# Table tennis ball launcher for solo practice

**Who it is for**
- Home players and club juniors who train without a partner.
- Our sports brand sells it online and has it made under contract. Bought parts must be ordinary catalogue types, so that the work can move to another factory.

**What it must do**
- Throw 40 mm, 2.7 g balls one at a time, at an adjustable rate up to 60 a minute.
- Hold 100 balls.
- Ball speed adjustable from 5 to 20 m/s, with topspin, backspin, sidespin and mixtures.
- Hold one line, or spread balls by itself between the two far corners of the table.
- Aim height adjustable from 15° down to 25° up.
- Rate, speed and spread can be changed 2.5 m from the launcher. One control stops everything.
- A jammed ball or a hand holding the aim must not cause damage. A stuck ball can be found and cleared without tools.

**What it must fit**
- The end of a standard table: 2,740 x 1,525 mm, net 152.5 mm high, top 15 to 40 mm thick.
- It must stay put when a hand leans on it with 50 N during refilling.
- Above the table: at most 600 mm long, 300 mm wide and 400 mm high.
- Comes apart by hand; each piece fits a box of 400 x 400 x 300 mm.
- Complete set: at most 4 kg.

**Power and surroundings**
- 12 V, 36 W from a plug-in adapter for 100 to 240 V mains.
- Dry, dusty halls, 10 to 35 °C.
- 200 hours of play, in sessions of one hour.

**Business**
- 20,000 sets a year.
- Factory cost up to US$38 a set with adapter; shop price about US$150.

# The design

**1. What the table asks of the muzzle**

The head turns about a vertical axis 137 mm in from the table's end. The far corners then lie at atan(762.5 / 2,603) = 16.3° each way.

The throwing point is 1,126 mm from the net. A level ball at 10 m/s falls 62 mm on the way, so its centre must start at 152.5 + 20 + 62 = 235 mm or higher. I put the barrel's axis 242 mm above the base's underside, 246 mm above the table.

**2. Two wheels throw the ball**

One wheel against a fixed shoe is cheaper, but the ball then moves at half the tread's speed. For 20 m/s a 56 mm wheel would need 13,600 rpm, and every ball would carry the same heavy spin. Two wheels, each on its own motor, give speed by their mean and spin by their difference.

- Each 56 mm wheel sits on a 380-size brushed motor. At 10,500 rpm the tread runs at 30.8 m/s; what lies above 20 m/s is for spin.
- The gap is 37 mm, so each tread yields 1.5 mm. The rubber is 10 mm deep and soft, for an estimated nip of 18 N.
- The ball is gripped over about 24 mm. With friction of 1, the work is 2 x 12 N (mean) x 0.024 m = 0.58 J, or 20.7 m/s. Grip, not motor speed, sets the top speed.

**3. The balls wait low and are pushed up**

A hopper above the head would feed by gravity. With the head tipped up, its top is 357 mm above the table, which leaves 43 mm under the limit. A hundred balls need about 5.6 litres, or 79 mm of depth in a bowl 300 mm wide, before any floor or feeder. So the hopper stands behind, on a low base, and each new ball pushes the queue up a column.

The channel is 43 mm clear and bends at radii of 83 and 36 mm. No straight core can form that, so the column is two ABS halves joined by eight screws.

**4. Taking one ball from the pile**

A rotor with four pockets turns at 18 rpm: 72 balls a minute. A fixed deflector leads each ball off its circle into the outlet. It stands 21.5 mm above the floor, and the ball's middle is at 20 mm, so the ball can't climb it. Two springs on the rotor stir the pile.

Feeding should take 0.2 to 0.5 N m, an estimate to be tested. The worm gearmotor gives 0.8 N m at its current limit. Six sprung fingers of the acetal rotor grip a steel hexagon and slip at about 0.6 N m, so a caught ball sees 0.6 / 0.0475 = 13 N.

**5. Sweeping with a motor that only turns one way**

A servo would need position sensing and control, which the cost aim doesn't allow. A worm gearmotor with a crank sweeps by itself; switching it off parks the aim.

- A 5.3 mm crank on a 16 mm lever gives 19.3° each way. The corners need 16.3°, and play in the joints should take about 2°.
- Knuckle and head weigh about 0.5 kg, 107 mm out, and the guard tube before the muzzle 0.026 kg, 182 mm out: 0.0066 kg m². At 30 sweeps a minute they need 0.0066 x 0.337 x 3.14² = 0.02 N m. The drive gives 0.1 / 0.0053 x 0.016 = 0.30 N m.
- If a hand holds the head, the crank pin snaps out of its seat in the nylon rod, and returns on a later stroke.

The yoke's funnel is 48.4 mm across, because its mouth moves 5 mm aside at full sweep.

**6. Height and spin direction are set by hand**

They change between drills, not between balls, so motors would be wasted money.

- Height: the barrel hangs on two pivots and tips from 20° down to 30° up. The moment of head and guard tube is about 0.5 x 9.81 x 0.062 + 0.026 x 9.81 x 0.137 = 0.34 N m; a brass knob squeezes the joint at 14 mm radius.
- Spin direction: the head turns 90° each way on the barrel's flange, with a click every 45°.

Yoke, barrel and joint cover are clear polycarbonate, so that a stuck ball shows.

**7. Holding on to the table's end**

The base overhangs the table; column and head stand over it. A steel plate holds the base on two studs and the column on a third, and a bent steel clamp reaches under the table. A hand-tight M8 screw (1.5 N m) presses with about 940 N, 19 mm in from the edge: 17.9 N m. A 50 N push on the hopper's rear rim makes 50 x 0.243 = 12.2 N m; base, hopper and balls add about 1.5.

**8. Thirty-six watts and a cable**

A radio remote needs a receiver and batteries. A wired controller with four dials costs less. Each motor has its own current limit: 0.5 A feed, 0.4 A sweep, 1 A per wheel, 2.9 A in all. A stalled motor therefore stays within its limit. The switch on the feed dial cuts all four.

The cable is 3 m long with 0.33 mm² cores. At full current it loses 2.9 x 0.16 + 1 x 0.16 = 0.62 V.

The column plugs into the base with a USB type A connector: cheap, four contacts, easy to source.

**9. Processes at 20,000 a year**

- Shells, column and head: moulded ABS, mostly 2.3 to 2.5 mm walls, with draft. Where a core shuts against the cavity in a side opening, the edge leans 3°.
- Hopper: moulded polypropylene, 2.2 mm; its bayonet arms must flex.
- Sliding parts: acetal, with a PA6 rod.
- Feed hub: sintered steel. Shaft adapters and pitch knob: brass bar.
- Tyres: natural rubber cured on glass-filled nylon cores.
- Bracket: stamped S355, bent, welded and painted.
- Bought: motors, adapter, connectors, screws, threaded inserts.

**10. Order of assembly**

1. Screw feed gearmotor, deflector and socket board to the base top; close the tub; fit hub, rotor and shoulder screw from above.
2. Fit motors, wheels and pod caps to the head halves.
3. Join yoke, pivots, lever and barrel; close the head round the barrel's flange; thread in the ball retainer.
4. Lay column board, head and sweep drive in the left column half; close the right.
5. Build controller and bracket.

The owner slides the column into the base, fits the joint cover, tightens two thumb screws, adds the stirring springs, plugs in the lead and twists on the hopper. The same steps in reverse give access to the rotor and the column's lower end.

**11. Check against the brief**

The model that follows still lacks the new connector for the column's lead, and can't be released without it.

- Rate: to be tested. The rotor offers 72 a minute at rated speed, if every pocket fills. With dirty balls and the head fully up and aside, the feed clutch can slip now and then. So it can with undersize balls and the head parked at the end of its play. If that brings the rate below 60 a minute, the rotor's fingers must grip harder, within the motor's 0.8 N m.
- Store: met, 110 balls.
- Ball speed 5 to 20 m/s: to be tested. The top end has almost no reserve of grip: with friction below 0.94 it falls short, and the 37 mm gap must be narrowed.
- Spin: met in kind, by wheel difference and 90° of roll each way.
- Far corners and a held line: to be tested. Play should leave about 17° of the 19.3°, against 16.3°.
- Aim height: met, 20° down and 30° up.
- Control at 2.5 m, one stop: met for rate, speed and stop, with one switch and a 3 m cable, about 2.7 m of it outside the shells. Open for the spread: its dial slows or stops the sweep, but the crank fixes the width. The brand must say whether that will do; if not, the sweep needs a position sensor and a reversing drive. The adapter plugs into the controller, so a mains socket must lie within its 1.5 m lead.
- Jams and a held head: to be tested.
- Finding and clearing a stuck ball: to be tested. The column is opaque; it must come off to be looked into. If a ball stuck inside can't be shaken out, its eight screws would need a tool, and one half must become clear and open by hand. A ball stuck between the wheels lies 87 mm inside the guard tube, out of a finger's reach; a bat's handle, about 100 mm long, should free it.
- Table top: met, 12 to 50 mm.
- 50 N lean: the clamp holds by calculation; the plastic keyholes are to be tested. Catches 22 mm long and 5 mm wide would yield at about 40 N, and a lean towards the net could push the launcher off its studs. These are 25 mm long and 8 mm wide, and their smaller barb takes a quarter off: 40 x (8 / 5)³ x (22 / 25)³ x 0.74, or about 80 N. That makes it harder to take off.
- Size: met, about 597 x 272 x 357 mm at the worst head positions. The length is 136 mm from the hopper's back to its axis, 289 to the pitch pivots and 172 to the guard tube's rim. Only 3 mm are left, so that must be measured.
- Comes apart by hand: met. The largest piece, column with head, is at most 397 mm long and 353 mm high; tipping the head fully up for the box takes about 10 mm off the length.
- Mass: met, 3.3 kg.
- Power: met. In normal play the motors are rated at 6 + 2 + 12 + 12 = 32 W. With all four at their current limits they take 2.9 x 12 = 34.8 W, which leaves 1.2 W for the controller's own small draw. With 0.6 A for the feed motor they would take the whole 36 W; at 0.5 A it still gives 0.8 N m, against the clutch's 0.6.
- Catalogue parts: missed for the column's lead, which is made to order with its moulded plug; it goes with its USB plug. Met for motors, adapter, connectors and screws, and for the control cable. Moulded strain reliefs would have to be made to order, so that cable is plain, with a catalogue bend relief bush in each wall and a cable tie behind it.
- 10 to 35 °C, dust, 200 hours in one-hour sessions: to be tested, above all the wheel motors' brushes and warmth.
- Cost: not costed; a priced parts list must be held against the US$38 before release. Brushed motors without sensors, hand settings and the cable serve it.

Trade-offs I accept:

- The rod's release force should fall from about 40 N dry to 20 N in room air.
- Wheel speed isn't measured, so it drifts with load and warmth.
- Short balls wide of the far corners' lines are out of reach.

Hazards I don't accept:

- The USB-type socket carries 12 V and would harm a phone. Its battery could catch fire, so this need is missed until a four-pole M8 connector with a catalogue lead replaces it. That costs more. Still to be worked out are the round socket's seat in the base, its board, and the lead's way up the column: the lead is some 4.5 mm thick, and between the ball channel and a screw's boss there are 3.8 mm.
- A finger could reach the treads through a bare muzzle, as they begin about 20 mm behind it. A guard tube 65 mm long, moulded with the head halves, must keep the usual 80 mm test finger off them, by a bare 5 mm that has to be tested. At 5 m/s the ball sinks 2 mm on its way out, and has 4 mm of room all round; a ball that leaves askew could graze the tube, which has to be tested too. A small child's arm can still follow its hand down the 48 mm bore, so the label on the column's front warns to run the launcher only out of small children's reach. A label keeps no arm out, so this hazard stays open: a longer tube needs more than the 600 mm allowed, which the brand must be asked for.

design.py (build123d, millimetres) builds the pieces and their assembly, and ends with product, the parts list, where each made piece names the folder of its shop programs. Its other words: bodies: what moves as one, the first standing still; joins: how the copies of a body hold; joints: a tree, each at 0 in the pose drawn; after: joints that move first; holds_by: the pair that keeps a setting, or hand, or load; loose: taken away before the rest moves; stops: copies that meet at the end of a range; loops: pins that close a linkage; followers: pushed along until they touch; springs: their two ends; cables: drawn only; order: each copy with the way it comes from, and how far; show: about six seconds of the product at work; comes_out: pulls right out; beside: lies by the product; yearly: how many are made in a year; spec: the ratings, loads, sizes and flows of such a product; drives: what moves each axis; tools: tool points with their payload. Part 1 of 3:

FILE: design.py
"""HP-07 hopper, feeder base, column, sweeping two-wheel head, wired controller and table bracket."""
import functools
import math

from build123d import *


# ---- Balls and mouldings
BALL_D = 40  # ITTF ball, 40 and 40+
PATH_R = 21.5  # half the clear ball channel
WALL = 2.5
RIB = 2
DRAFT = 1
RIB_DRAFT = 0.6
SHUT_OFF = 3  # lean of an opening's edge, where the mould's core shuts on its cavity
CORNER_R, ROOT_R = WALL / 2, 0.6  # inside corners between walls, and at the roots of ribs
PLAY = 0.25  # running fit between two mouldings
SEAM = 0.5  # shadow line along the joints of the shells
PILOT_D, CLEAR_D, WELL_D = 2.3, 3.2, 6.4  # for 2.9 tapping screws
SMALL_PILOT_D, SMALL_CLEAR_D = 1.8, 2.4  # for 2.2 tapping screws
M3_INSERT_HOLE, M4_INSERT_HOLE = 3.95, 4.95  # heat-set inserts: their knurls, 4.6 and 5.6 across, melt into the wall, and only their bodies are drawn
WASHER_T = 0.5  # DIN 137 and ISO 7089
BOSS_D, TOWER_D, SPIGOT = 6.4, 10, 1.5  # a boss enters the screw tower that it meets
SPIGOT_PLAY, LEAD_IN = 0.15, 0.4

# ---- Base (origin on the floor under the hopper's axis)
BASE_HALF, BASE_FRONT, BASE_BACK = 84, -107, 84
FRONT_CORNER_R, BACK_CORNER_R = 16, 55
SEAM_Z, DECK_Z, DECK_EDGE_R = 55, 65, 5
COLLAR_R, COLLAR_TOP_R, COLLAR_Z, COLLAR_EDGE_R = 81, 79, 112, 6
OUTLET_HALF, OUTLET_Z, OUTLET_BLEND_ANGLE, OUTLET_BLEND_R = 31, 103, 56, 220
FEED_Z = 74  # middle of the balls in the well and the outlet
FLOOR_Z = FEED_Z - PATH_R
WELL_R, WELL_TOP_R = 68.7, 69.8
PEG_W, PEG_H, PEG_Z, PEG_R = 6, 3, 107.5, 67.3  # bayonet pegs
BASE_SCREWS = [(-72, -58), (72, -58), (-60, 60), (60, 60)]
FLOOR_RIBS_X, FLOOR_RIBS_Y, FLOOR_RIB_H = (-34, 34), (-38, 6), 6
BASE_JOINT_Z = 45  # where the bosses meet the towers
THUMB_X, THUMB_Y = 21, -96
JOINT_PLAY = 0.5  # above the cover's tab and below the column's tongue; the thumb screws draw both up against two pads
SOCKET_X, SOCKET_Z = -55, 47.5
SOCKET_MOUTH = (7.1, 14.6)  # USB type A, over its flared lips
BUSH_X, BUSH_NECK_D = 23, 9  # controller cable
STUD_X, STUD_BACK_Y, STUD_FRONT_Y, KEYHOLE_RUN = 50, 30, -150, 10  # bracket studs
STUD_NECK_D, STUD_HEAD_D, STUD_PLAY = 5, 9, 0.9  # the studs are welded and coated
CATCH_L, CATCH_W, CATCH_BARB = 25, 8, 1  # a finger snaps in behind each rear stud: it takes about 80 N to slide the robot off

# ---- Hopper (origin on the collar's top): radius, height and blend of each turn of the outline
HOPPER_LINE = [(71, 0, 0), (78.5, 49, 14), (114, 69, 36), (128, 93, 14), (131.5, 161, 40), (136, 173, 0)]
HOPPER_WALL, HOPPER_SPIGOT_R, HOPPER_SPIGOT_H, HOPPER_TWIST = 2.2, 69.4, 10, 11
BUMP_H, BUMP_ANGLE, BUMP_ARM = 0.4, 25, 16  # the bayonet clicks shut, and opens at about 1 N m

# ---- Feeder
POCKETS, POCKET_AT = 4, 47.5
LOBE_R = 2 * POCKET_AT * math.sin(math.pi / POCKETS / 2) - PATH_R  # lobes and pockets meet without a corner
ROTOR_LOW_Z, ROTOR_TOP_Z, ROTOR_HUB_D, ROTOR_WELL_D = 75, 87.5, 23, 18.5
FEED_HUB_AF, FEED_HUB_CORNER_R, FEED_HEX_H, FEED_HUB_D, FEED_HUB_L = 16, 2, 4, 10, 12.3
FINGER_L, FINGER_SLOT, ROTOR_JOURNAL_L = 19, 1.6, 6  # six fingers on the hub's hexagon are the slip clutch: it lets go at about 0.6 N m
STIR_AT, STIR_D, STIR_WIRE, STIR_LENGTH = 13, 10, 1.8, 110  # the springs reach through the hopper's throat
STIR_PEG_D, STIR_PEG_H = STIR_D - 2 * STIR_WIRE + 0.3, 7  # the coil opens as it goes on its peg
TRACK_R, TURN_R = WELL_R - PATH_R - 0.5, 35  # the balls leave their circle in the well along its tangent, and turn into the outlet
TURN_ANGLE = math.degrees(math.acos(TURN_R / (TRACK_R + TURN_R)))
TURN_AT = (-TURN_R, -TURN_R * math.tan(math.radians(TURN_ANGLE)))
DEFLECTOR_T, DEFLECTOR_H, DEFLECTOR_FROM, DEFLECTOR_TO = 2.6, 21.5, 11.5, TURN_ANGLE + 5  # it stands higher than the ball's middle
DEFLECTOR_SCREW_R, DEFLECTOR_SCREW_ANGLES = TURN_R + PATH_R + 4.7, (25, 55)
HOOD_BACK_Y, HOOD_DROP = -20, WALL + 0.3
GEARBOX_Z, FEED_SHAFT_D, FEED_SHAFT_FLAT, FEED_SHAFT_L, FEED_FLAT_L = 47, 6, 2.5, 18.5, 12.5  # JGY-370 worm gearmotor
FEED_HUB_Z = GEARBOX_Z + FEED_SHAFT_L - FEED_FLAT_L
GEARBOX_SCREWS = [(x, y) for x in (-9, 9) for y in (-9, 24)]  # JGY-370: M3 on 18 x 33
BOARD_T = 1.6
SOCKET_BOARD_AT, SOCKET_BOARD_SIZE = (-54, -87, 54.5), (40, 30)
SOCKET_BOARD_HOLES = [(14, 0), (-12, -9)]
SOCKET_AT = (SOCKET_BOARD_AT[0] - SOCKET_X, BASE_FRONT - SOCKET_BOARD_AT[1])  # its mouth, on the board
CONTROL_HEADER_AT, FEED_HEADER_AT, HEADER_H = (4, 9.5), (-12, 9.5), 10  # JST XH, with the plug in

# ---- Column (origin on the floor at the base's front face)
COLUMN_HALF, COLUMN_H, COLUMN_EDGE_R = 26.5, 312, 2
COLUMN_FRONT, COLUMN_BACK, WINDOW_Y = -129, -68, -144
FOOT_H, FOOT_CHAMFER = 36, 10
CAP_Z, CAP_CHAMFER, CAP_BACK = 270, 10.5, -86
NECK_Z, NECK_R = 107, 40
BROW_FROM_Z, BROW_TO_Z, BROW_R = 180, 198, 40
AXIS_Z = 242  # barrel axis
RISER_Y, LOW_BEND_R, TOP_BEND_R = -105, 83, 36  # ball channel
LOW_BEND_AT = (RISER_Y + LOW_BEND_R, FEED_Z + LOW_BEND_R)
TOP_BEND_AT = (RISER_Y - TOP_BEND_R, AXIS_Z - TOP_BEND_R)
FLUTE_FOOT, FLUTE_HALF, FLUTE_FROM_Y, FLUTE_TO_Z = 14.5, 21, -6, 212  # the flutes that bare the channel's pipe
FISHTAIL_L, FISHTAIL_HALF = 21, 16  # they end in a fishtail at the outlet
RAIL_X, RAIL_W, RAIL_RAMP = PATH_R + 0.2, 1.8, 16  # side rails in the channel
TONGUE_L, TONGUE_HALF = 43, PATH_R + WALL
TUNNEL_HALF, TUNNEL_Z = TONGUE_HALF + WALL + 0.2, OUTLET_Z - WALL + JOINT_PLAY  # the tongue's room in the base
COLUMN_SCREWS = [(-91, 304), (-134, 285), (-74.5, 206), (-137, 202.5), (-120, 105), (-10, 101), (-98, 29), (-12, 30)]
RIGHT_TIES = [(2, 0, 5), (3, 180, 5.5), (3, 230, 7), (4, 28, 5.3), (5, 90, 4.5), (5, 270, 4.4)]  # webs from a screw's boss to a wall: screw, direction, length
LEFT_TIES = [(0, 50, 10), (3, 180, 6), (3, 230, 8)]
WINDOW_HALF, SILL_T = 27.8, 2
SILL_Z, LINTEL_Z = AXIS_Z - WINDOW_HALF, AXIS_Z + WINDOW_HALF + PLAY  # the head's weight bears on the sill
YAW_Y, JOURNAL_D, JOURNAL_FLATS, JOURNAL_FRONT, THRUST_D = -137, 8, 5, 2, 10.4
LEAD_IN_Y, LEAD_OUT_Z = -22, (230, 222)  # where the column lead enters and the two pod leads leave
COLUMN_BOARD_AT, COLUMN_BOARD_SIZE = (-13.6, -80.5, 253), (18, 29)
COLUMN_BOARD_HOLES = [(6.2, 3.6), (6.2, -10.5)]
COLUMN_HEADER_AT, MOTOR_HEADERS_AT = (-1.3, 10.8), [(-3.8, 3.6 - 7.2 * k) for k in range(3)]  # sweep, upper wheel, lower wheel
LABEL_W, LABEL_H, LABEL_R, LABEL_Z, FILM = 48, 63, 3, 132, 0.3

# ---- Sweep drive
CRANK_Y, CRANK_R, LEVER_R = -96, 5.3, 16  # the stroke allows for the play of the pins and of the gearmotor's cradle
LINK_PIN_D, LINK_EYE_D, LINK_T, EYE_T, ROD_W = 4.6, 8.4, 4, 1.5, 5
LEVER_SHOULDER, LEVER_BOSS_H, LEVER_TIP_D, EYE_RELIEF_D = 2, 1, 7.4, 13  # the rod's eye turns on a DIN 923 M3 shoulder screw
ROD_RAIL, ROD_THROAT, ROD_SLIP = 2.2, 3.4, 10.5  # the crank pin snaps out through a throat at about 40 N while the nylon is dry, and 20 N in room air: 4 and 2 N at the muzzle
LEVER_Z, LEVER_T = LINTEL_Z + SILL_T + 2 * PLAY, 3.5
EYE_Z = LINK_T + LEVER_BOSS_H - EYE_T  # above the rod's underside
ROD_Z = LEVER_Z + LEVER_T + LEVER_BOSS_H + PLAY - EYE_Z
CRANK_Z = ROD_Z + LINK_T + 0.3
SHELF_Z, SHELF_HALF = ROD_Z - 3.2, 8  # the shelf keeps the crank on its shaft
SWEEP_BOX_Z, SWEEP_BOX, SWEEP_BOX_BACK = 286.5, (18, 20, 12), 6  # 1218 worm gearbox
SWEEP_CAN, SWEEP_SHAFT_D, SWEEP_SHAFT_FLAT = (15.5, 18.6), 3, 1
YAW_RANGE = math.degrees(math.asin(CRANK_R / LEVER_R))
LEVER_ANGLE = math.degrees(math.asin(LEVER_R * math.cos(math.radians(YAW_RANGE)) / (CRANK_Y - YAW_Y)))
ROD_L = round((CRANK_Y - YAW_Y) * math.cos(math.radians(LEVER_ANGLE)), 1)

# ---- Knuckle (yoke: origin on the yaw axis; barrel: origin on the pitch axis)
YOKE_HALF_W, YOKE_HALF_H, YOKE_WALL = 29, 27, 2.2
YOKE_BACK, YOKE_BOX, PITCH_Y = -16, -31, -45
CHEEK_X, CHEEK_TIP_R = 26.4, 7
YAW_PAD_X, YAW_PAD_Z, YAW_PAD = 22, 22, (3, 8, 1.2)  # the pads meet the column at 20 degrees of yaw, and stand clear of the balls
THROAT_R, THROAT_ANGLE, THROAT_L = 24.2, 15, 9  # the yoke's throat takes the ball from the column at full yaw
RUNWAY_W, RUNWAY_FROM, RUNWAY_TO = 2.4, YOKE_BACK - 1, PITCH_Y + 2  # it carries the ball to the barrel at full upward pitch
RUNWAY_SLOT_W, RUNWAY_SLOT_END = 3, -7.5  # in the barrel's floor
YOKE_SCREW_X, YOKE_SCREW_Z, EAR_T, EAR_SPIGOT_D, EAR_SPIGOT_L = 17.5, 22.3, 3.5, 4, 1
EAR_BLOCK_Z, EAR_BLOCK_R = YOKE_SCREW_Z - 2.8, 2.6  # the ears' screw blocks are rounded where the balls pass them at full yaw
PITCH, PITCH_DOWN, PITCH_UP = 5, 20, 30
PIVOT_D, PIVOT_SHOULDER, PIVOT_THREAD_L = 4, 3, 4.5  # DIN 923 M3
LOCK_AT, LOCK_D = 14, 4  # M4 stud of the knob
LOCK_FACE_D, LOCK_FACE_X = 10, CHEEK_X + 0.05  # the knob draws this face against the cheek
TUBE_R, TUBE_FRONT, LIP_FRONT, MOUTH_SLANT = 23.7, -32, -36, 9
FLANGE_R, FLANGE_FROM, FLANGE_TO, FLANGE_PLAY = 26.1, -28, -25, 0.4
PADDLE_INNER_X, PADDLE_X, PADDLE_HALF, PADDLE_BACK, PADDLE_FRONT, PADDLE_NECK = 21.7, 26.2, 13, 19.5, -12, 15
ROLL_RANGE, DETENT_STEP, DETENT_D, DETENT_DEPTH, DETENT_TOP = 90, 45, 4, 0.6, 41
NOTCH_ANGLE = 30  # the flanks of the V-notches let the ball go at about 0.3 N m
DETENT_SPRING_D, DETENT_WIRE, DETENT_SEAT = 3.8, 0.5, 0.45  # the ball sinks that far into the spring
DETENT_SPRING_L = DETENT_TOP - FLANGE_R - DETENT_D + DETENT_DEPTH + DETENT_SEAT
KNOB_D, KNOB_L, KNOB_NECK_D, KNOB_NECK_L, KNOB_STUD_L = 12, 16, 9, 6, 7
KNOB_CHAMFER, STUD_CHAMFER, STUD_PITCH, STUD_RUN_OUT = 0.8, 0.5, 0.7, 1.2

# ---- Head (origin on the barrel axis, between the wheels)
HEAD_AT, MUZZLE_Y, HEAD_BACK, HEAD_WALL = -62, -42, 49, 2.3
GUARD_Y = MUZZLE_Y - 65  # end of the guard tube, which keeps fingers off the treads
WHEEL_D, WHEEL_W, WHEEL_GAP = 56, 13, 37
TYRE_T, TYRE_SHORE = 10, 35  # soft and deep, so that the nip is about 18 N
KEY_H, KEY_HOLES, KEY_HOLE_D, KEY_HOLE_AT = 4, 12, 2.2, 19.6  # the rubber runs through a flange on the core
WHEEL_Z = (WHEEL_D + WHEEL_GAP) / 2
CASE_R, CASE_HALF, CASE_EDGE_R = 33.5, 17, 4
SLEEVE_R, BORE_R, RING_R, RING_L = 26.2, 23.9, 28.5, 4
SPIN_RING_D, SPIN_RING_BORE = 2 * RING_R - 0.6, 2 * BORE_R + 0.6
COLLAR_FROM, HEAD_COLLAR_R = 31.3, 29
FIN_Y, FIN_X, FIN_Z, FIN_T = (-29, -17.5, 17.5, 29), 32.5, 34, 1.8
BLOCK_Z, LUG_Z, LUG_R, LUG_HALF = 34, 51, 13, 14
HEAD_SCREWS = [(-37.3, 29.3, CASE_HALF), (-37.3, -29.3, CASE_HALF), (42.7, 36, LUG_HALF), (42.7, -36, LUG_HALF)]
HEAD_SPIGOT_D, POD_SPIGOT_D = 5, 4.5  # round the screws; they locate the halves and the caps
GUIDE_T, GUIDE_X = 2, 21
ROLL_STOP_T, ROLL_STOP_L = 4, 6
RETAINER_Y, RETAINER_Z, RETAINER_D, RETAINER_WIRE, RETAINER_SEAT_X = 23.2, 16.5, 3, 0.4, 21
RETAINER_PIN_D, RETAINER_PIN_L = 1.5, 8  # ISO 2338: each goes through an eye, and lies in a groove outside the head
RETAINER_HALF = RETAINER_SEAT_X + RETAINER_WIRE / 2  # to the wire of each eye
POD_R, POD_SEAM_X, POD_END_X, POD_EAR_AT, POD_EAR_R, POD_EAR_L = 17, 42, 62, 19.8, 3.3, 10
MOTOR_X, MOTOR_D, MOTOR_L, MOTOR_BOSS_D, MOTOR_SCREW_AT = 14, 27.7, 38, 10, 8  # RS-380: two M2.5 holes 16 apart
MOTOR_SHAFT_D, MOTOR_SHAFT_L = 2.3, 12
VENT_AT, VENT_D = 9, 4  # the wheel's spokes draw air in at the lead's slot, through the motor and these four holes
LEAD_D, COLUMN_LEAD_D, TIE_W = 2.2, 3.6, 2.5
ADAPTER_AF, ADAPTER_FROM, ADAPTER_TO, ADAPTER_BORE, ADAPTER_TAP_L = 7, -4, 10.5, 2.28, 5.8
ADAPTER_END_D, ADAPTER_TAP_DRILL, ADAPTER_DRILL_L, ADAPTER_LEAD_IN = 6.6, 2.5, 6.6, 0.3

# ---- Controller (origin on the floor under its middle)
CONTROL_W, CONTROL_L, CONTROL_H, CONTROL_R, CONTROL_SEAM_Z = 68, 135, 30, 5, 15.5
CONTROL_SCREWS = [(x, y) for x in (-25, 25) for y in (-58, 58)]
REGISTER_Y, REGISTER_X, REGISTER_H = (-42, 42), 16, 2  # ribs of the lower shell enter the upper
CONTROL_BOARD_SIZE, BOARD_NOTCH, BOARD_R = (60, 127), (15, 6), 2
DIAL_PITCH, DIAL_D, DIAL_H, DIAL_RANGE = 28, 21, 15, 300
DIAL_Y = [36 - k * DIAL_PITCH for k in range(4)]  # feed and power, sweep, upper wheel, lower wheel
POT_H, POT_BUSH_D, POT_BUSH_L, POT_SHAFT_D, POT_SHAFT_FLAT, POT_SHAFT_TOP = 10, 7, 7, 6, 1.5, 27  # 9 mm potentiometer, M7 x 0.75
LAMP_AT, JACK_X, CONTROL_BUSH_X, OUTPUT_HEADER_Y = (-18, 47), 12, -8, 53

# ---- Table bracket (origin on the plate's top under the hopper's axis)
PLATE_T, PLATE_BACK, PLATE_FRONT, PLATE_BACK_HALF, PLATE_FRONT_HALF = 4, 60, -165, 80, 30
PLATE_HOLE_D, PLATE_HOLE_Y, PLATE_R, STUD_HOLE_D, CLAMP_HOLE_D = 76, -10, 6, 4.1, 10.5  # the last takes the pilot of a DIN 929 M8 nut
CLAMP_T, CLAMP_W, CLAMP_Y, CLAMP_DROP, CLAMP_TOP_L, CLAMP_JAW_L, CLAMP_BEND_R = 5, 60, -102, 67.5, 45, 41, 7.5
CLAMP_SCREW_Y, CLAMP_SCREW_L, TABLE_MIN, TABLE_MAX = -126, 65, 12, 50

# ---- Ball gauge: a sound ball drops through its ring
GAUGE_BORE, GAUGE_D, GAUGE_GRIP_L, GAUGE_GRIP_W = 40.8, 52, 58, 16

LOW = (Align.CENTER, Align.CENTER, Align.MIN)
HIGH = (Align.CENTER, Align.CENTER, Align.MAX)


def tan(degrees):
    return math.tan(math.radians(degrees))


def polar(radius, degrees, about=(0, 0)):
    return (about[0] + radius * math.cos(math.radians(degrees)), about[1] + radius * math.sin(math.radians(degrees)))


def extrude_drafted(sketch, amount, angle=DRAFT, mode=Mode.ADD):
    """Extrudes a sketch with draft on every side: it narrows away from its plane, or widens if the angle is negative."""
    plane = sketch.workplanes[0]
    neutral = Plane(plane.origin, z_dir=plane.z_dir * math.copysign(1, amount))
    prisms = extrude(amount=amount, mode=Mode.PRIVATE).solids()
    add([prism.draft([f for f in prism.faces() if abs(f.normal_at().dot(plane.z_dir)) < 1e-6], neutral, angle) for prism in prisms], mode=mode)


def post(d, height, angle=RIB_DRAFT, mode=Mode.ADD):
    """A drafted round boss or core pin at each location: d across at z = 0, widening to z = height."""
    Cone(d / 2, d / 2 + abs(height) * tan(angle), abs(height), rotation=(0 if height > 0 else 180, 0, 0), align=LOW, mode=mode)


def spigot(d, height):
    """A short locating boss with its lead-in at each location, from z = 0 to z = height."""
    neck = math.copysign(abs(height) - LEAD_IN, height)
    add(turned((0, 0), (d / 2, 0), (d / 2, neck), (d / 2 - LEAD_IN / 2, height), (0, height)))


def level(part, place, axis=Axis.Z):
    """The edges of a part that lie flat at that place along an axis."""
    return ShapeList(edge for edge in part.edges() if all(abs((edge @ t).dot(axis.direction) - place) < 1e-4 for t in (0, 0.5, 1)))


def inside_corners(part, among=None):
    """The edges along which two faces of a part meet in a sharp hollow corner; steps under a millimetre don't count."""
    sides = {}
    for face in part.faces():
        for edge in face.edges():
            sides.setdefault(edge, []).append((face, edge))
    corners = ShapeList()
    for edge in part.edges() if among is None else among:
        if len(sides.get(edge, ())) == 2:
            (first, run), (second, _) = sides[edge]
            if first.normal_at(run @ 0.5).cross(second.normal_at(run @ 0.5)).dot(run % 0.5) < -0.5 and min(first.area, second.area) > edge.length:
                corners.append(edge)
    return corners


def leaning_mouth(half, length, face_draft):
    """The nose with which a core reaches out through an opening. It bevels both sides, so that their outer edges lean by SHUT_OFF.
    Origin on the wall's outer face at the opening's closed end; y points into the wall, and z along the opening."""
    with BuildPart() as mouth:
        with BuildSketch():
            Polygon((-5, -5), (half + 0.1, -5), (half + 0.1, 0.2), (half - 3, 2.4), (-5, 2.4), align=None)
        extrude(amount=length, dir=(tan(SHUT_OFF), -tan(face_draft), 1))
        split(bisect_by=Plane((0, -0.8, 0), z_dir=(0, 1, tan(SHUT_OFF))))
        mirror(about=Plane.YZ)
    return mouth.part


def span(a0, a1, b0, b1, mode=Mode.ADD):
    """A rectangle between two corners."""
    with Locations(((a0 + a1) / 2, (b0 + b1) / 2)):
        Rectangle(abs(a1 - a0), abs(b1 - b0), mode=mode)


def d_section(d, flat):
    """A round shaft's section with one flat, that far from the axis."""
    Circle(d / 2)
    span(flat, d, -d, d, Mode.SUBTRACT)


def keyhole(x, y, mode=Mode.ADD):
    """Takes a bracket stud at its wide end, and holds it at (x, y)."""
    with Locations((x, y + KEYHOLE_RUN)):
        Circle((STUD_HEAD_D + STUD_PLAY) / 2, mode=mode)
    with Locations((x, y + KEYHOLE_RUN / 2)):
        SlotCenterToCenter(KEYHOLE_RUN, STUD_NECK_D + STUD_PLAY, rotation=90, mode=mode)


# ======================================================================== hopper and base

def hopper_body(inset=0.0):
    """The bowl as a solid of revolution, inset from its outer face."""
    points = [(r, z) for r, z, _ in HOPPER_LINE]
    with BuildPart() as body:
        with BuildSketch(Plane.XZ):
            with BuildLine():
                beyond = [(points[0][0] - 4 * (points[1][0] - points[0][0]) / points[1][1], -4), *points[1:-1], (2 * points[-1][0] - points[-2][0], 2 * points[-1][1] - points[-2][1])]
                side = FilletPolyline(*beyond, radius=[blend for *_, blend in HOPPER_LINE[1:-1]])
                Polyline(side @ 1, (-10, (side @ 1).Y), (-10, (side @ 0).Y - 10), ((side @ 0).X - 1.5, (side @ 0).Y - 10), side @ 0)
            make_face()
            if inset:
                offset(amount=-inset, kind=Kind.INTERSECTION)
            span(0, 200, 0, points[-1][1] + inset, Mode.INTERSECT)
        revolve(axis=Axis.Z)
    return body.part


def bayonet_slots():
    """Two L-slots through the hopper's spigot. The arm under each is a spring, and its bump rises behind the peg."""
    low, high = PEG_Z - COLLAR_Z - PLAY, PEG_Z - COLLAR_Z + PEG_H + PLAY
    entry = HOPPER_SPIGOT_R * math.sin(math.radians(HOPPER_TWIST))
    crest = PEG_W / 2 + BUMP_H / tan(BUMP_ANGLE) + 0.4
    with BuildPart() as slots:
        for turn in (0, 180):
            with BuildSketch(Plane.YZ.rotated((0, 0, turn)).offset(HOPPER_SPIGOT_R - 9)):
                span(-PEG_W / 2 - 0.2, entry, low, high)
                span(entry - PEG_W / 2 - 1, entry + PEG_W / 2 + 1, -HOPPER_SPIGOT_H - 1, high)
                span(crest - BUMP_ARM, 0, low, low + 1.2)
                with Locations((crest, low)):
                    Trapezoid(2 * (PLAY + BUMP_H) / tan(BUMP_ANGLE) + 0.6, PLAY + BUMP_H, BUMP_ANGLE, align=LOW[1:], mode=Mode.SUBTRACT)
            extrude(amount=15)
    return slots.part


def make_hopper():
    with BuildPart() as hopper:
        add(hopper_body())
        post(2 * HOPPER_SPIGOT_R, -HOPPER_SPIGOT_H, -DRAFT)
        add(split(hopper_body(HOPPER_WALL), Plane.XY.offset(2), mode=Mode.PRIVATE), mode=Mode.SUBTRACT)
        with Locations((0, 0, 3)):
            post(2 * (HOPPER_SPIGOT_R - HOPPER_WALL), -HOPPER_SPIGOT_H - 4, -DRAFT, Mode.SUBTRACT)
        fillet(hopper.edges().group_by(Axis.Z)[-1].sort_by(SortBy.RADIUS)[0], 1)
        add(bayonet_slots(), mode=Mode.SUBTRACT)
    return hopper.part


def base_plan(inset):
    span(-BASE_HALF + inset, BASE_HALF - inset, BASE_FRONT + inset, BASE_BACK - inset)
    fillet(vertices().group_by(Axis.Y)[-1], BACK_CORNER_R - inset)
    fillet(vertices().group_by(Axis.Y)[0], FRONT_CORNER_R - inset)


def tub_body(inset=0.0):
    with BuildPart() as body:
        with BuildSketch(Plane.XY.offset(SEAM_Z)) as plan:
            base_plan(inset)
        extrude_drafted(plan, inset - SEAM_Z)
        fillet(body.edges().group_by(Axis.Z)[0], 4 - inset)
    return body.part


def tub_notches():
    """Openings at the seam for the column's tongue, the socket and the cable bush."""
    with BuildPart() as notches:
        with BuildSketch(Plane.XZ.offset(-BASE_BACK - 5)):
            bush_notch(BUSH_X, SEAM_Z)
        extrude(amount=10)
        split(bisect_by=Plane((0, BASE_BACK + 1, SEAM_Z), z_dir=(0, -1, tan(SHUT_OFF))))
        for x, half, low in ((0, TONGUE_HALF + WALL + PLAY, FLOOR_Z - WALL - JOINT_PLAY), (SOCKET_X, SOCKET_MOUTH[0] / 2 + PLAY, SOCKET_Z - SOCKET_MOUTH[1] / 2 - PLAY)):
            with BuildSketch(Plane.XY.offset(low)) as sill:
                span(x - half, x + half, BASE_FRONT - 2, BASE_FRONT + 5)
            extrude_drafted(sill, SEAM_Z + 1 - low, -SHUT_OFF)
    return notches.part


def bush_notch(x, seam):
    """A U below the seam that takes the neck of a strain relief bush."""
    neck = BUSH_NECK_D / 2
    flare = (neck + 1) * tan(SHUT_OFF)
    with Locations((x, seam - neck)):
        Circle(neck)
        Polygon((-neck, 0), (neck, 0), (neck + flare, neck + 1), (-neck - flare, neck + 1), align=None)


def stud_catch(side):
    """The slit round a sprung finger beside a keyhole; the finger's barb stands behind the stud's neck."""
    edge, tip, root = (STUD_NECK_D + STUD_PLAY) / 2, STUD_NECK_D / 2 - CATCH_BARB, STUD_NECK_D / 2 - CATCH_L
    finger = [(edge, root), (edge + CATCH_W, root), (edge + CATCH_W, 4.6), (edge, 4.6), (tip, 2.9), (tip, 2.4), (edge, 1)]
    with BuildSketch() as slit:
        with Locations((side * STUD_X, STUD_BACK_Y)):
            span(side * (edge - 1.2), side * (edge + CATCH_W + 2), root, 7)
        keyhole(side * STUD_X, STUD_BACK_Y)
        Polygon(*[(side * (STUD_X + x), STUD_BACK_Y + y) for x, y in finger], align=None, mode=Mode.SUBTRACT)
    return slit.sketch


def make_base_tub():
    with BuildPart() as ribs:
        with BuildSketch(Plane.XY.offset(WALL + FLOOR_RIB_H)) as grid:
            for x in FLOOR_RIBS_X:
                span(x - 0.65, x + 0.65, BASE_FRONT, BASE_BACK)
            for y in FLOOR_RIBS_Y:
                span(-BASE_HALF, BASE_HALF, y - 0.65, y + 0.65)
        extrude_drafted(grid, -FLOOR_RIB_H - 1, -DRAFT)
        add(tub_body(WALL / 2), mode=Mode.INTERSECT)
    with BuildPart() as tub:
        add(tub_body())
        chamfer(tub.edges().group_by(Axis.Z)[-1], SEAM)
        with BuildSketch(Plane.XY.offset(SEAM_Z - SEAM)) as frame:  # raised frame round the socket
            span(SOCKET_X - 5.8, SOCKET_X + 5.8, BASE_FRONT - 1.3, BASE_FRONT + 1.5)
        extrude_drafted(frame, SOCKET_Z - 9.5 - SEAM_Z + SEAM)
        add(tub_body(WALL), mode=Mode.SUBTRACT)
        add(ribs.part)
        fillet(inside_corners(tub, tub.edges(Select.LAST)), ROOT_R)
        with Locations(*[(x, y, BASE_JOINT_Z) for x, y in BASE_SCREWS]):  # screw towers
            with Locations((0, 0, SPIGOT)):
                post(TOWER_D, 1 - BASE_JOINT_Z - SPIGOT)
            fillet(tub.edges(Select.NEW), ROOT_R)
            post(BOSS_D + 0.3, SPIGOT, 5, Mode.SUBTRACT)
            Cylinder(CLEAR_D / 2, 10, mode=Mode.SUBTRACT)
            with Locations((0, 0, -WALL)):
                post(WELL_D, -BASE_JOINT_Z, mode=Mode.SUBTRACT)
        with BuildSketch(Plane.XY.offset(FLOOR_Z - WALL - JOINT_PLAY)) as saddle:  # guides the column's tongue
            span(-TONGUE_HALF, TONGUE_HALF, BASE_FRONT + 32, BASE_FRONT + 33.2)
        extrude_drafted(saddle, 1 + JOINT_PLAY + WALL - FLOOR_Z, -RIB_DRAFT)
        fillet(tub.edges(Select.NEW), ROOT_R)
        with BuildSketch():  # keyholes and vents
            add([stud_catch(side) for side in (-1, 1)])
            with Locations((0, 35)), GridLocations(7, 0, 5, 1):
                SlotOverall(36, 2.5, rotation=90)
        extrude(amount=WALL, mode=Mode.SUBTRACT)
        add(tub_notches(), mode=Mode.SUBTRACT)
    return tub.part


def deck_body(inset=0.0):
    """Deck, collar and outlet of the base top as one solid, inset from the outer face."""
    blend = polar(COLLAR_R - 4, OUTLET_BLEND_ANGLE - 90)
    with BuildPart() as outlet:
        with BuildSketch(Plane.XY.offset(SEAM_Z)) as plan:
            with BuildLine():
                flank = RadiusArc((OUTLET_HALF, BASE_FRONT), blend, OUTLET_BLEND_R, mode=Mode.PRIVATE)
                right = ThreePointArc(flank @ -0.1, flank @ 0.5, blend)  # it runs on past the front face, which is cut last
                left = mirror(right, Plane.YZ).edge()
                for end in (0, 1):
                    Line(left @ end, right @ end)
            make_face()
            if inset:
                offset(amount=-inset, kind=Kind.INTERSECTION)
        extrude_drafted(plan, OUTLET_Z - SEAM_Z - inset)
        fillet(outlet.edges().group_by(Axis.Z)[-1].group_by(Axis.Y)[1], CORNER_R if inset else 2)
    with BuildPart() as collar:
        with Locations((0, 0, SEAM_Z)):
            Cone(COLLAR_R + 0.4 - inset, COLLAR_TOP_R - inset, COLLAR_Z - SEAM_Z - inset, align=LOW)
        fillet(collar.edges().group_by(Axis.Z)[-1], COLLAR_EDGE_R - inset)
    with BuildPart() as body:
        with BuildSketch(Plane.XY.offset(SEAM_Z)) as plan:
            base_plan(inset)
        extrude_drafted(plan, DECK_Z - SEAM_Z - inset)
        fillet(body.edges().group_by(Axis.Z)[-1], DECK_EDGE_R - inset)
        add([collar.part, outlet.part])
        if not inset:
            fillet(inside_corners(body), CORNER_R)
        split(bisect_by=Plane((0, BASE_FRONT + inset, SEAM_Z), z_dir=(0, 1, -tan(DRAFT))))
    return body.part


def well_body(grown=0.0):
    """The room in which the feed rotor turns, grown into its wall and floor."""
    with BuildPart() as body:
        with Locations((0, 0, FLOOR_Z - grown)):
            Cone(WELL_R + grown, WELL_TOP_R + grown, COLLAR_Z - FLOOR_Z, align=LOW)
        fillet(body.edges().sort_by(Axis.Z)[0], 1 + grown)
    return body.part


def outlet_tunnel():
    """Takes the column's tongue and the joint cover's tab; open below."""
    with BuildPart() as tunnel:
        with BuildSketch(Plane.XY.offset(TUNNEL_Z)) as plan:
            span(-TUNNEL_HALF, TUNNEL_HALF, BASE_FRONT + 0.5, BASE_FRONT + TONGUE_L + 0.2)
        extrude_drafted(plan, FLOOR_Z - 5 - TUNNEL_Z, -RIB_DRAFT)
        with Locations(Plane((0, BASE_FRONT + (TUNNEL_Z - SEAM_Z) * tan(DRAFT), TUNNEL_Z), x_dir=(-1, 0, 0), z_dir=(0, 0, -1))):
            add(leaning_mouth(TUNNEL_HALF, TUNNEL_Z + 5 - FLOOR_Z, DRAFT))
    return tunnel.part


def well_door():
    """The balls' way out through the well's wall; the core leans on all sides where it meets the cavity"""
    depth = TUNNEL_Z + 5 - FLOOR_Z
    with BuildPart() as door:
        with BuildSketch(Plane.XY.offset(TUNNEL_Z)) as plan:
            span(-TUNNEL_HALF, TUNNEL_HALF, -WELL_TOP_R - 1, -TRACK_R)
        extrude_drafted(plan, -depth, -SHUT_OFF)
        with Locations((0, 0, TUNNEL_Z)):
            post(WELL_R + WELL_TOP_R, -depth, -SHUT_OFF, Mode.SUBTRACT)
    return door.part


def peg_windows():
    """Slots in the well's wall under the bayonet pegs, through which the core forms them."""
    with BuildPart() as windows:
        with BuildSketch(Plane.XY.offset(PEG_Z)) as plan:
            for side in (-1, 1):
                span(side * (PEG_R - 0.1), side * (WELL_TOP_R + 3.5), -PEG_W / 2 - 0.1, PEG_W / 2 + 0.1)
        extrude_drafted(plan, FLOOR_Z - PEG_Z - 5, -SHUT_OFF)
    return windows.part


def make_base_top():
    board_x, board_y, board_z = SOCKET_BOARD_AT
    with BuildPart() as top:
        add(deck_body())
        add(deck_body(WALL), mode=Mode.SUBTRACT)
        add(well_body(2.3))
        fillet(level(top, COLLAR_Z - WALL).sort_by(SortBy.RADIUS)[0], ROOT_R)
        add(well_body(), mode=Mode.SUBTRACT)
        with BuildSketch(Plane.XY.offset(PEG_Z)):  # bayonet pegs
            for side in (-1, 1):
                span(side * PEG_R, side * (WELL_TOP_R + 1), -PEG_W / 2, PEG_W / 2)
        extrude(amount=PEG_H)
        add([peg_windows(), outlet_tunnel(), well_door()], mode=Mode.SUBTRACT)
        with Locations(*[(x, y, BASE_JOINT_Z) for x, y in BASE_SCREWS]):  # bosses for the tub
            post(BOSS_D, DECK_Z - BASE_JOINT_Z - 1)
            fillet(top.edges(Select.NEW), ROOT_R)
            post(PILOT_D + 0.1, DECK_Z - BASE_JOINT_Z - WALL, -0.5, Mode.SUBTRACT)
        with Locations(*[(board_x - x, board_y + y, board_z + BOARD_T) for x, y in SOCKET_BOARD_HOLES]):
            post(5, DECK_Z - board_z - BOARD_T - 1)
            fillet(top.edges(Select.NEW), ROOT_R)
            Cylinder(SMALL_PILOT_D / 2, DECK_Z - WALL - board_z - BOARD_T, align=LOW, mode=Mode.SUBTRACT)
        with Locations(*[(x, y, GEARBOX_Z) for x, y in GEARBOX_SCREWS]):  # gearmotor pads
            post(7.4, FLOOR_Z - GEARBOX_Z - 1, 2)
            fillet(top.edges(Select.NEW), ROOT_R)
        with Locations(*[(x, y, FLOOR_Z) for x, y in GEARBOX_SCREWS]):
            CounterSinkHole(1.7, 3.46, 8, 90)
        with Locations((0, 0, FLOOR_Z)):
            Cylinder(FEED_SHAFT_D / 2 + 1, 12, mode=Mode.SUBTRACT)
        with Locations(*[(x, y, FLOOR_Z) for x, y in DEFLECTOR_SCREWS]):
            Cylinder(CLEAR_D / 2, 6, mode=Mode.SUBTRACT)
        with GridLocations(2 * THUMB_X, 0, 2, 1), Locations((0, THUMB_Y, OUTLET_Z - WALL)):
            post(7.6, JOINT_PLAY, 70)  # pad for the cover's tab
            Cylinder(2.25, WALL, align=LOW, mode=Mode.SUBTRACT)
    return top.part


# ======================================================================== feeder

DEFLECTOR_SCREWS = [polar(DEFLECTOR_SCREW_R, angle, TURN_AT) for angle in DEFLECTOR_SCREW_ANGLES]


def rotor_body(inset=0.0):
    """Pockets between round lobes: a lobe stays behind its ball through the turn, and pushes it along the outlet."""
    with BuildPart() as body:
        with BuildSketch(Plane.XY.offset(ROTOR_LOW_Z - FLOOR_Z)) as plan:
            RegularPolygon(POCKET_AT, 2 * POCKETS)
            with PolarLocations(POCKET_AT, POCKETS, 180 / POCKETS):
                Circle(LOBE_R - inset)
            with PolarLocations(POCKET_AT, POCKETS):
                Circle(PATH_R + inset, mode=Mode.SUBTRACT)
        extrude_drafted(plan, ROTOR_TOP_Z - ROTOR_LOW_Z - inset)
        fillet(body.edges().group_by(Axis.Z)[-1], CORNER_R if inset else 2)
    return body.part


def make_feed_rotor():
    """It turns on a shoulder screw, and is driven through six springy fingers. In a jam they ride over the hub's corners,
    and throw the rotor back as they drop on the next flats: the caught ball falls into its pocket."""
    foot, shaft_end, top = FEED_HUB_Z - FLOOR_Z, GEARBOX_Z + FEED_SHAFT_L - FLOOR_Z, ROTOR_TOP_Z - FLOOR_Z
    with BuildPart() as rotor:
        add(rotor_body())
        add(rotor_body(2.2), mode=Mode.SUBTRACT)
        with BuildSketch(Plane.XY.offset(top - 10)) as ribs:
            with PolarLocations(0, 2, 180 / POCKETS, 180):
                Rectangle(2 * (POCKET_AT + LOBE_R) - 3.4, 1.3)
        extrude_drafted(ribs, 8.5, -RIB_DRAFT)
        with Locations((0, 0, foot)):
            post(ROTOR_HUB_D, top - foot - 1, DRAFT)
            post(FEED_HUB_AF + 1.6, 1, -45, Mode.SUBTRACT)
        fillet(inside_corners(rotor), ROOT_R)
        with BuildSketch(Plane.XY.offset(foot + FEED_HEX_H)) as socket:
            RegularPolygon(FEED_HUB_AF / 2, 6, major_radius=False)
        extrude(amount=-FEED_HEX_H, mode=Mode.SUBTRACT)
        extrude(socket.sketch, FINGER_L - FEED_HEX_H, taper=RIB_DRAFT, mode=Mode.SUBTRACT)
        with BuildSketch(Plane.XY.offset(foot + FINGER_L)) as slots:
            with PolarLocations(ROTOR_HUB_D / 2 - 1, 6):
                Rectangle(6, FINGER_SLOT - 0.3)
        extrude_drafted(slots, -FINGER_L, -RIB_DRAFT, Mode.SUBTRACT)
        with Locations((0, 0, shaft_end)):
            post(FEED_HUB_D + 1, foot + FINGER_L - shaft_end, DRAFT)
            Cylinder((PIVOT_D + SPIGOT_PLAY) / 2, top, align=LOW, mode=Mode.SUBTRACT)
            with Locations((0, 0, ROTOR_JOURNAL_L - PLAY)):
                post(7.6, top, mode=Mode.SUBTRACT)
        with Locations((0, 0, foot + FINGER_L + WALL)):
            post(ROTOR_WELL_D, top, mode=Mode.SUBTRACT)
        fillet(inside_corners(rotor, level(rotor, foot + FINGER_L + WALL)), CORNER_R)
        with GridLocations(2 * STIR_AT, 0, 2, 1), Locations((0, 0, top)):
            spigot(STIR_PEG_D, STIR_PEG_H)
            post(STIR_PEG_D - 2 * RIB, STIR_PEG_H, DRAFT, Mode.SUBTRACT)
    return rotor.part


def make_feed_hub():
    """Takes the torque from the shaft's flat in steel; its hexagon is the cam of the slip clutch."""
    with BuildPart() as hub:
        with BuildSketch() as cam:
            RegularPolygon(FEED_HUB_AF / 2, 6, major_radius=False)
            fillet(cam.vertices(), FEED_HUB_CORNER_R)
        extrude(amount=FEED_HEX_H)
        Cylinder(FEED_HUB_D / 2, FEED_HUB_L, align=LOW)
        with BuildSketch():  # 6 mm D-shaft
            d_section(FEED_SHAFT_D + 0.05, FEED_SHAFT_FLAT + 0.03)
        extrude(amount=FEED_HUB_L, mode=Mode.SUBTRACT)
    return hub.part


def coil(outer, wire, length):
    with BuildPart() as spring:
        Cylinder(outer / 2, length, align=LOW)
        Cylinder(outer / 2 - wire, length, align=LOW, mode=Mode.SUBTRACT)
    return spring.part


def make_stirring_spring():
    return coil(STIR_D, STIR_WIRE, STIR_LENGTH)


def make_deflector():
    with BuildPart() as deflector:
        with BuildSketch() as blade:
            with BuildLine(mode=Mode.PRIVATE) as middle:
                CenterArc(TURN_AT, TURN_R + PATH_R + DEFLECTOR_T / 2, DEFLECTOR_FROM, DEFLECTOR_TO - DEFLECTOR_FROM)
            SlotArc(middle.edge(), DEFLECTOR_T)
        extrude_drafted(blade, DEFLECTOR_H, RIB_DRAFT)
        with Locations(*DEFLECTOR_SCREWS):
            post(BOSS_D + 0.4, DEFLECTOR_H - 4, -RIB_DRAFT)
            post(PILOT_D + 0.1, DEFLECTOR_H - 4, -0.5, Mode.SUBTRACT)
    return deflector.part


def make_joint_cover():
    """Origin level with the tongue's top. The hood keeps the pile off the turn, and leads the ball under the tongue's roof."""
    mouth, half = BASE_FRONT + TONGUE_L + PLAY, TONGUE_HALF + WALL - PLAY
    with BuildPart() as cover:
        with BuildSketch() as tab:
            span(-half, half, BASE_FRONT + 3.5, mouth + WALL)
            fillet(tab.vertices().group_by(Axis.Y)[0], 3)
            with Locations((-THUMB_X, THUMB_Y), (THUMB_X, THUMB_Y)):
                Circle(2.25, mode=Mode.SUBTRACT)
        extrude(amount=WALL)
        chamfer(cover.faces().sort_by(Axis.Z)[-1].outer_wire().edges().sort_by(Axis.Y)[:-1], 0.6)
        with BuildSketch():
            span(-half, half, mouth, mouth + WALL)
        extrude(amount=-HOOD_DROP)
        with BuildSketch(Plane.XY.offset(-HOOD_DROP)) as hood:
            Circle(WELL_R - 0.2)
            span(-WELL_R, WELL_R, mouth, HOOD_BACK_Y, Mode.INTERSECT)
            fillet(hood.vertices().group_by(Axis.Y)[-1], 3)
        extrude(amount=WALL)
    return cover.part


def make_socket_board():
    with BuildPart() as board:
        with BuildSketch():
            RectangleRounded(*SOCKET_BOARD_SIZE, BOARD_R)
            with Locations(*SOCKET_BOARD_HOLES):
                Circle(SMALL_CLEAR_D / 2, mode=Mode.SUBTRACT)
            with Locations((SOCKET_AT[0], SOCKET_AT[1] + 15.1)), GridLocations(5.44, 7, 2, 2):  # lugs of the USB socket's shell
                Circle(0.75, mode=Mode.SUBTRACT)
        extrude(amount=BOARD_T)
    return board.part


# ======================================================================== column

def along_channel(section):
    """A section (across the channel, x) carried from the outlet round the lower bend and up the riser."""
    with BuildPart() as run:
        with BuildSketch(Plane((0, LOW_BEND_AT[0], FEED_Z), x_dir=(0, 0, -1), z_dir=(0, -1, 0))) as start:
            add(section)
        extrude(amount=LOW_BEND_AT[0] - 5)
        revolve(start.sketch.faces(), Axis((0, *LOW_BEND_AT), (-1, 0, 0)), 90)
        with BuildSketch(Plane((0, RISER_Y, LOW_BEND_AT[1]), x_dir=(0, -1, 0), z_dir=(0, 0, 1))):
            add(section)
        extrude(amount=FLUTE_TO_Z + 10 - LOW_BEND_AT[1])
    return run.part


def flutes(inset):
    """What is taken out of the column's side to bare the channel's pipe."""
    pipe = PATH_R + WALL
    foot_x = math.sqrt(pipe ** 2 - FLUTE_FOOT ** 2)
    scale_in, lean = (pipe - inset) / pipe, (FLUTE_HALF - FLUTE_FOOT) / (COLUMN_HALF - foot_x)
    foot = (FLUTE_FOOT * scale_in, foot_x * scale_in)
    flank = [(FLUTE_FOOT + 0.64 * inset, foot[1])] if inset else []
    flank.append((FLUTE_FOOT + 0.64 * inset + lean * (COLUMN_HALF + 1 - foot[1]), COLUMN_HALF + 1))
    with BuildSketch() as section:
        with BuildLine():
            ThreePointArc((-foot[0], foot[1]), (0, pipe - inset), foot)
            Polyline(foot, *flank, *[(-a, x) for a, x in reversed(flank)], (-foot[0], foot[1]))
        make_face()
        if not inset:
            fillet(section.vertices().group_by(Axis.Y)[0], CORNER_R)
    with BuildPart() as cut:
        add(along_channel(section.sketch))
        with BuildSketch(Plane.YZ.offset(COLUMN_HALF + 2)) as fishtail:
            with Locations((FLUTE_FROM_Y - FISHTAIL_L + 1.6 * inset, FEED_Z)):
                Polygon((0, 0), (2 * FISHTAIL_L, -2 * FISHTAIL_HALF), (2 * FISHTAIL_L, 2 * FISHTAIL_HALF), align=None)
        extrude_drafted(fishtail, -COLUMN_HALF / 2, -10, Mode.SUBTRACT)
        split(bisect_by=Plane((COLUMN_HALF, FLUTE_FROM_Y + inset, 0), z_dir=(tan(10), -1, 0)))
        split(bisect_by=Plane((COLUMN_HALF, 0, FLUTE_TO_Z + inset), z_dir=(tan(10), 0, -1)))
    return cut.part


def column_front_view(inset):
    """The column's side with its chamfers at foot and cap, running on beyond the outline."""
    with BuildPart() as front_view:
        with BuildSketch(Plane.XZ.offset(-10)) as outline:
            Polygon((-10, -FOOT_H), (COLUMN_HALF - 2 * FOOT_CHAMFER, -FOOT_H), (COLUMN_HALF, FOOT_H), (COLUMN_HALF, CAP_Z), (COLUMN_HALF - 2 * CAP_CHAMFER, 2 * COLUMN_H - CAP_Z), (-10, 2 * COLUMN_H - CAP_Z), align=None)
            fillet(outline.vertices().group_by(Axis.X)[-1], 8)
            if inset:
                offset(amount=-inset, kind=Kind.INTERSECTION)
        extrude(amount=170)
    return front_view.part


@functools.cache
def column_body(inset=0.0):
    """Half the column as a solid on the +x side of the seam, inset from its outer face."""
    corner = max(3.2, inset + 2)
    with BuildPart() as body:
        with BuildSketch(Plane.YZ) as side_view:
            with BuildLine():
                FilletPolyline((COLUMN_FRONT, BROW_FROM_Z), (COLUMN_FRONT, FOOT_H), (COLUMN_FRONT + FOOT_CHAMFER, 0), (0, 0), (0, NECK_Z), (COLUMN_BACK, NECK_Z), (COLUMN_BACK, CAP_Z), (CAP_BACK, COLUMN_H), (WINDOW_Y, COLUMN_H), (WINDOW_Y, BROW_TO_Z),
                               radius=[20, corner, corner, corner, NECK_R, 20, corner, corner])
                RadiusArc((WINDOW_Y, BROW_TO_Z), (COLUMN_FRONT, BROW_FROM_Z), BROW_R)
            make_face()
            fillet([v for v in side_view.vertices() if abs(v.Y - BROW_TO_Z) < 0.01], corner)
            fillet([v for v in side_view.vertices() if abs(v.Y - BROW_FROM_Z) < 0.01], 12)
            if inset:
                offset(amount=-inset, kind=Kind.INTERSECTION)
        extrude_drafted(side_view, COLUMN_HALF + 5, RIB_DRAFT)
        add(column_front_view(inset), mode=Mode.INTERSECT)
        sides = [f for f in body.faces() if f.normal_at().X > 0.9]
        fillet([e for f in sides for e in f.edges() if sum(e in g.edges() for g in sides) == 1], CORNER_R if inset else COLUMN_EDGE_R)
        add(flutes(inset), mode=Mode.SUBTRACT)
    return body.part


def rooted(features):
    """Ribs or bosses with rounded roots, on a footing that lies within the column's side wall"""
    with BuildPart() as wall:
        add(column_front_view(WALL - 1))
        add(column_front_view(WALL - 0.02), mode=Mode.SUBTRACT)
        add(features & column_front_view(WALL - 0.5))
        fillet(wall.edges(Select.NEW), ROOT_R)
        add(column_body(WALL / 2).fuse(Solid.make_box(4, 200, COLUMN_H, Plane((-4, -180, 0)))), mode=Mode.INTERSECT)
    return wall.part


def tongue_body(inset=0.0):
    """The square spout that reaches into the base; its room runs out at both ends, and its mouth leans for the mould."""
    with BuildPart() as body:
        with BuildSketch(Plane.YZ) as side_view:
            span(-1.5 - 1.1 * inset, TONGUE_L + 1, FEED_Z - TONGUE_HALF + inset, FEED_Z + TONGUE_HALF - inset)
        extrude_drafted(side_view, COLUMN_HALF - inset - 0.1 * (not inset), RIB_DRAFT)
        split(bisect_by=Plane((0, TONGUE_L, 0), z_dir=(-tan(SHUT_OFF), -1, 0)))
        if inset:
            fillet(body.faces().sort_by(Axis.X)[-1].edges().filter_by(Axis.Y), CORNER_R)
        else:
            chamfer(body.faces().sort_by(Axis.X)[-1].edges().sort_by(Axis.Y)[1:], 0.8)
    return body.part


def tongue_mouth():
    """Floor and roof of the tongue open toward the ball"""
    with BuildPart() as mouth:
        with BuildSketch(Plane.YZ) as section, Locations((TONGUE_L + 1, FEED_Z)):
            Trapezoid(2 * PATH_R + 2, 5, 75, rotation=90, align=LOW[1:])
        extrude_drafted(section, COLUMN_HALF - WALL, RIB_DRAFT)
        fillet(mouth.faces().sort_by(Axis.X)[-1].edges().sort_by(Axis.Y)[1:3], CORNER_R)
        split(bisect_by=Plane((0, TONGUE_L + 0.5, 0), z_dir=(-tan(SHUT_OFF), -1, 0)))
    return mouth.part


def channel_band(inner, outer, top_angle):
    """The strip between two offsets from the channel's middle line (positive toward the foot and the front)."""
    with BuildSketch() as band:
        with BuildLine():
            ends = []
            for o in (inner, outer):
                Line((TONGUE_L - 8, FEED_Z - o), (LOW_BEND_AT[0], FEED_Z - o))
                CenterArc(LOW_BEND_AT, LOW_BEND_R + o, 180, 90)
                Line((RISER_Y - o, LOW_BEND_AT[1]), (RISER_Y - o, TOP_BEND_AT[1]))
                ends.append(CenterArc(TOP_BEND_AT, TOP_BEND_R - o, 0, top_angle) @ 1)
            Line(*ends)
            Line((TONGUE_L - 8, FEED_Z - inner), (TONGUE_L - 8, FEED_Z - outer))
        make_face()
    return band.sketch

def column_openings():
    """The window, the yaw bearings, the lead notches and the stud's keyhole: all open to the seam."""
    inside = COLUMN_HALF - WALL - 0.1
    with BuildPart() as openings:
        with BuildSketch(Plane.YZ) as window:
            span(WINDOW_Y - 0.5, WINDOW_Y + WALL + CORNER_R + 1, SILL_Z, LINTEL_Z)
        extrude_drafted(window, inside, RIB_DRAFT)
        with Locations(Plane((inside, WINDOW_Y + inside * tan(RIB_DRAFT), (SILL_Z + LINTEL_Z) / 2), x_dir=(0, 0, 1), z_dir=(-1, 0, 0))):
            add(leaning_mouth((LINTEL_Z - SILL_Z) / 2 - inside * tan(RIB_DRAFT), COLUMN_HALF, RIB_DRAFT))
        with Locations((0, YAW_Y, AXIS_Z)):
            Cylinder((JOURNAL_D + PLAY) / 2, 2 * (WINDOW_HALF + WALL) + 2)
        with Locations(*[(0, COLUMN_BACK - 1, z) for z in LEAD_OUT_Z]):
            Cylinder(LEAD_D / 2 + 0.2, 6, rotation=(90, 0, 0))
        with Locations((0, LEAD_IN_Y, NECK_Z - 1.2)):
            Cylinder(COLUMN_LEAD_D / 2 + 0.2, 10, rotation=(-50, 0, 0))
        with BuildSketch(Plane.XY.offset(-1)):
            keyhole(0, STUD_FRONT_Y - BASE_FRONT)
        extrude(amount=WALL + 2)
        split(bisect_by=Plane((0, 0, -0.5), z_dir=(-tan(2 * SHUT_OFF), 0, 1)))
    return openings.part


@functools.cache
def column_half():
    """What both halves share, on the +x side: shell, channel walls, yaw bearings and the sweep motor's cradle."""
    box_w, box_l, box_h = SWEEP_BOX
    box_back = CRANK_Y + SWEEP_BOX_BACK
    box_front, box_mid = box_back - box_l, SWEEP_BOX_Z + box_h / 2
    with BuildPart() as ribs:
        with BuildSketch(Plane.YZ) as plan:
            add(channel_band(PATH_R + 0.25, PATH_R + 1.9, 45))
            span(COLUMN_FRONT - 5, RISER_Y, LOW_BEND_AT[1] - 28, BROW_FROM_Z + 10, Mode.SUBTRACT)
            span(COLUMN_FRONT, COLUMN_FRONT + 5, 0, BROW_FROM_Z, Mode.SUBTRACT)
            span(WINDOW_Y, RISER_Y, SILL_Z, AXIS_Z, Mode.SUBTRACT)
            add(channel_band(-PATH_R - 1.9, -PATH_R - 0.25, 80))
            span(WINDOW_Y, TOP_BEND_AT[0] + 11, SILL_Z - SILL_T, SILL_Z)
            span(WINDOW_Y, YAW_Y + 8, LINTEL_Z, LINTEL_Z + SILL_T)
            for y in (box_back - 1.4, box_front - 1.8):  # the cradle holds the gearbox at both ends, so that it can't rock
                span(y, y + 1.6, SWEEP_BOX_Z - 4, COLUMN_H)
        extrude_drafted(plan, COLUMN_HALF, -RIB_DRAFT)
        with BuildSketch(Plane.YZ) as seat:
            span(box_front + 2, box_back + 1, box_mid - box_h / 2 - 0.15, box_mid + box_h / 2 + 0.15)
        extrude_drafted(seat, box_w / 2 + 0.1, RIB_DRAFT, Mode.SUBTRACT)
        with BuildSketch(Plane.YZ) as seat:
            span(box_front - 4, box_front + 1, box_mid - box_h / 2 - 0.15, box_mid + box_h / 2 + 0.15)
        extrude_drafted(seat, SWEEP_CAN[0] / 2 + 0.1, RIB_DRAFT, Mode.SUBTRACT)
        with BuildSketch(Plane.XZ.offset(-box_back - 1)), Locations((0, box_mid)):  # lead-in of the cradle
            Trapezoid(box_h + 2, 1.5, 55, rotation=-90, align=LOW[1:])
        extrude(amount=box_l + 5, mode=Mode.SUBTRACT)
        add(column_body(WALL / 2), mode=Mode.INTERSECT)
    with BuildPart() as free_ribs:
        with BuildSketch(Plane.YZ) as plan:
            span(box_back + 0.2, box_back + 1.8, SWEEP_BOX_Z + 2, SWEEP_BOX_Z + 8)
            span(CRANK_Y - SHELF_HALF, CRANK_Y + SHELF_HALF, SHELF_Z - 1.5, SHELF_Z)
        extrude_drafted(plan, COLUMN_HALF, -RIB_DRAFT)
        with BuildSketch(Plane.YZ.offset(RAIL_X)):  # side rail, where the wall stands back from the ball
            add(channel_band(-RAIL_W / 2, RAIL_W / 2, 85))
            span(RISER_Y - 5, TONGUE_L, 0, FLUTE_TO_Z, Mode.SUBTRACT)
        extrude(amount=5)
    thumb_y, tongue_top = THUMB_Y - BASE_FRONT, FEED_Z + TONGUE_HALF
    with BuildPart() as half:
        add([column_body(), tongue_body()])
        add([column_body(WALL), tongue_body(WALL)], mode=Mode.SUBTRACT)
        add(ribs.part)
        fillet([edge for edge in inside_corners(half, half.edges(Select.NEW)) if edge.length > 2 * WALL], ROOT_R)
        add(rooted(free_ribs.part))
        add(tongue_mouth(), mode=Mode.SUBTRACT)
        with BuildSketch(Plane.YZ.offset(THUMB_X - 4.8)) as block:  # holds the thumb screw's insert
            span(thumb_y - 4.6, thumb_y + 4.6, tongue_top - 9, tongue_top - 1)
        extrude_drafted(block, 8.5, -RIB_DRAFT)
        with Locations((THUMB_X, thumb_y, tongue_top)):
            Cylinder(4.2, 1, align=HIGH)
            Cylinder(M4_INSERT_HOLE / 2, 7, align=HIGH, mode=Mode.SUBTRACT)
        add(column_openings(), mode=Mode.SUBTRACT)
    return half.part


def tongue_rail(ramp, end):
    """The side rail in the tongue: it rises out of the wall at y = end, along a ramp of that length"""
    wall, fishtail = COLUMN_HALF - WALL, FLUTE_FROM_Y - FISHTAIL_L
    with BuildPart() as rail:
        with BuildSketch(Plane.XY.offset(FEED_Z)):
            Polygon((RAIL_X, fishtail), (wall + 0.5, fishtail), (wall + 0.5, end), (wall, end), (RAIL_X, end - ramp), align=None)
        extrude(amount=RAIL_W, both=True)
        with BuildSketch(Plane.XZ.offset(-TONGUE_L)) as section:
            span(RAIL_X - 1, wall + 1, FEED_Z - RAIL_W / 2, FEED_Z + RAIL_W / 2)
            span(wall, wall + 1, FEED_Z - 2 * RAIL_W, FEED_Z + 2 * RAIL_W)
            fillet(section.vertices().group_by(Axis.X)[1].sort_by(Axis.Y)[1:3], ROOT_R)
        extrude(amount=2 * TONGUE_L, mode=Mode.INTERSECT)
    return rail.part


def column_side_at(z):
    """How far the column's side stands from the seam at that height."""
    return COLUMN_HALF - max(0, FOOT_CHAMFER * (1 - z / FOOT_H), CAP_CHAMFER * (z - CAP_Z) / (COLUMN_H - CAP_Z))


def screw_ties(webs, width):
    with BuildPart() as ties:
        for screw, angle, length in webs:
            with BuildSketch(Plane.YZ) as plan, Locations(Pos(COLUMN_SCREWS[screw]) * Rot(Z=angle)):
                span(0, length, -width / 2, width / 2)
            extrude_drafted(plan, COLUMN_HALF, -RIB_DRAFT)
    return ties.part
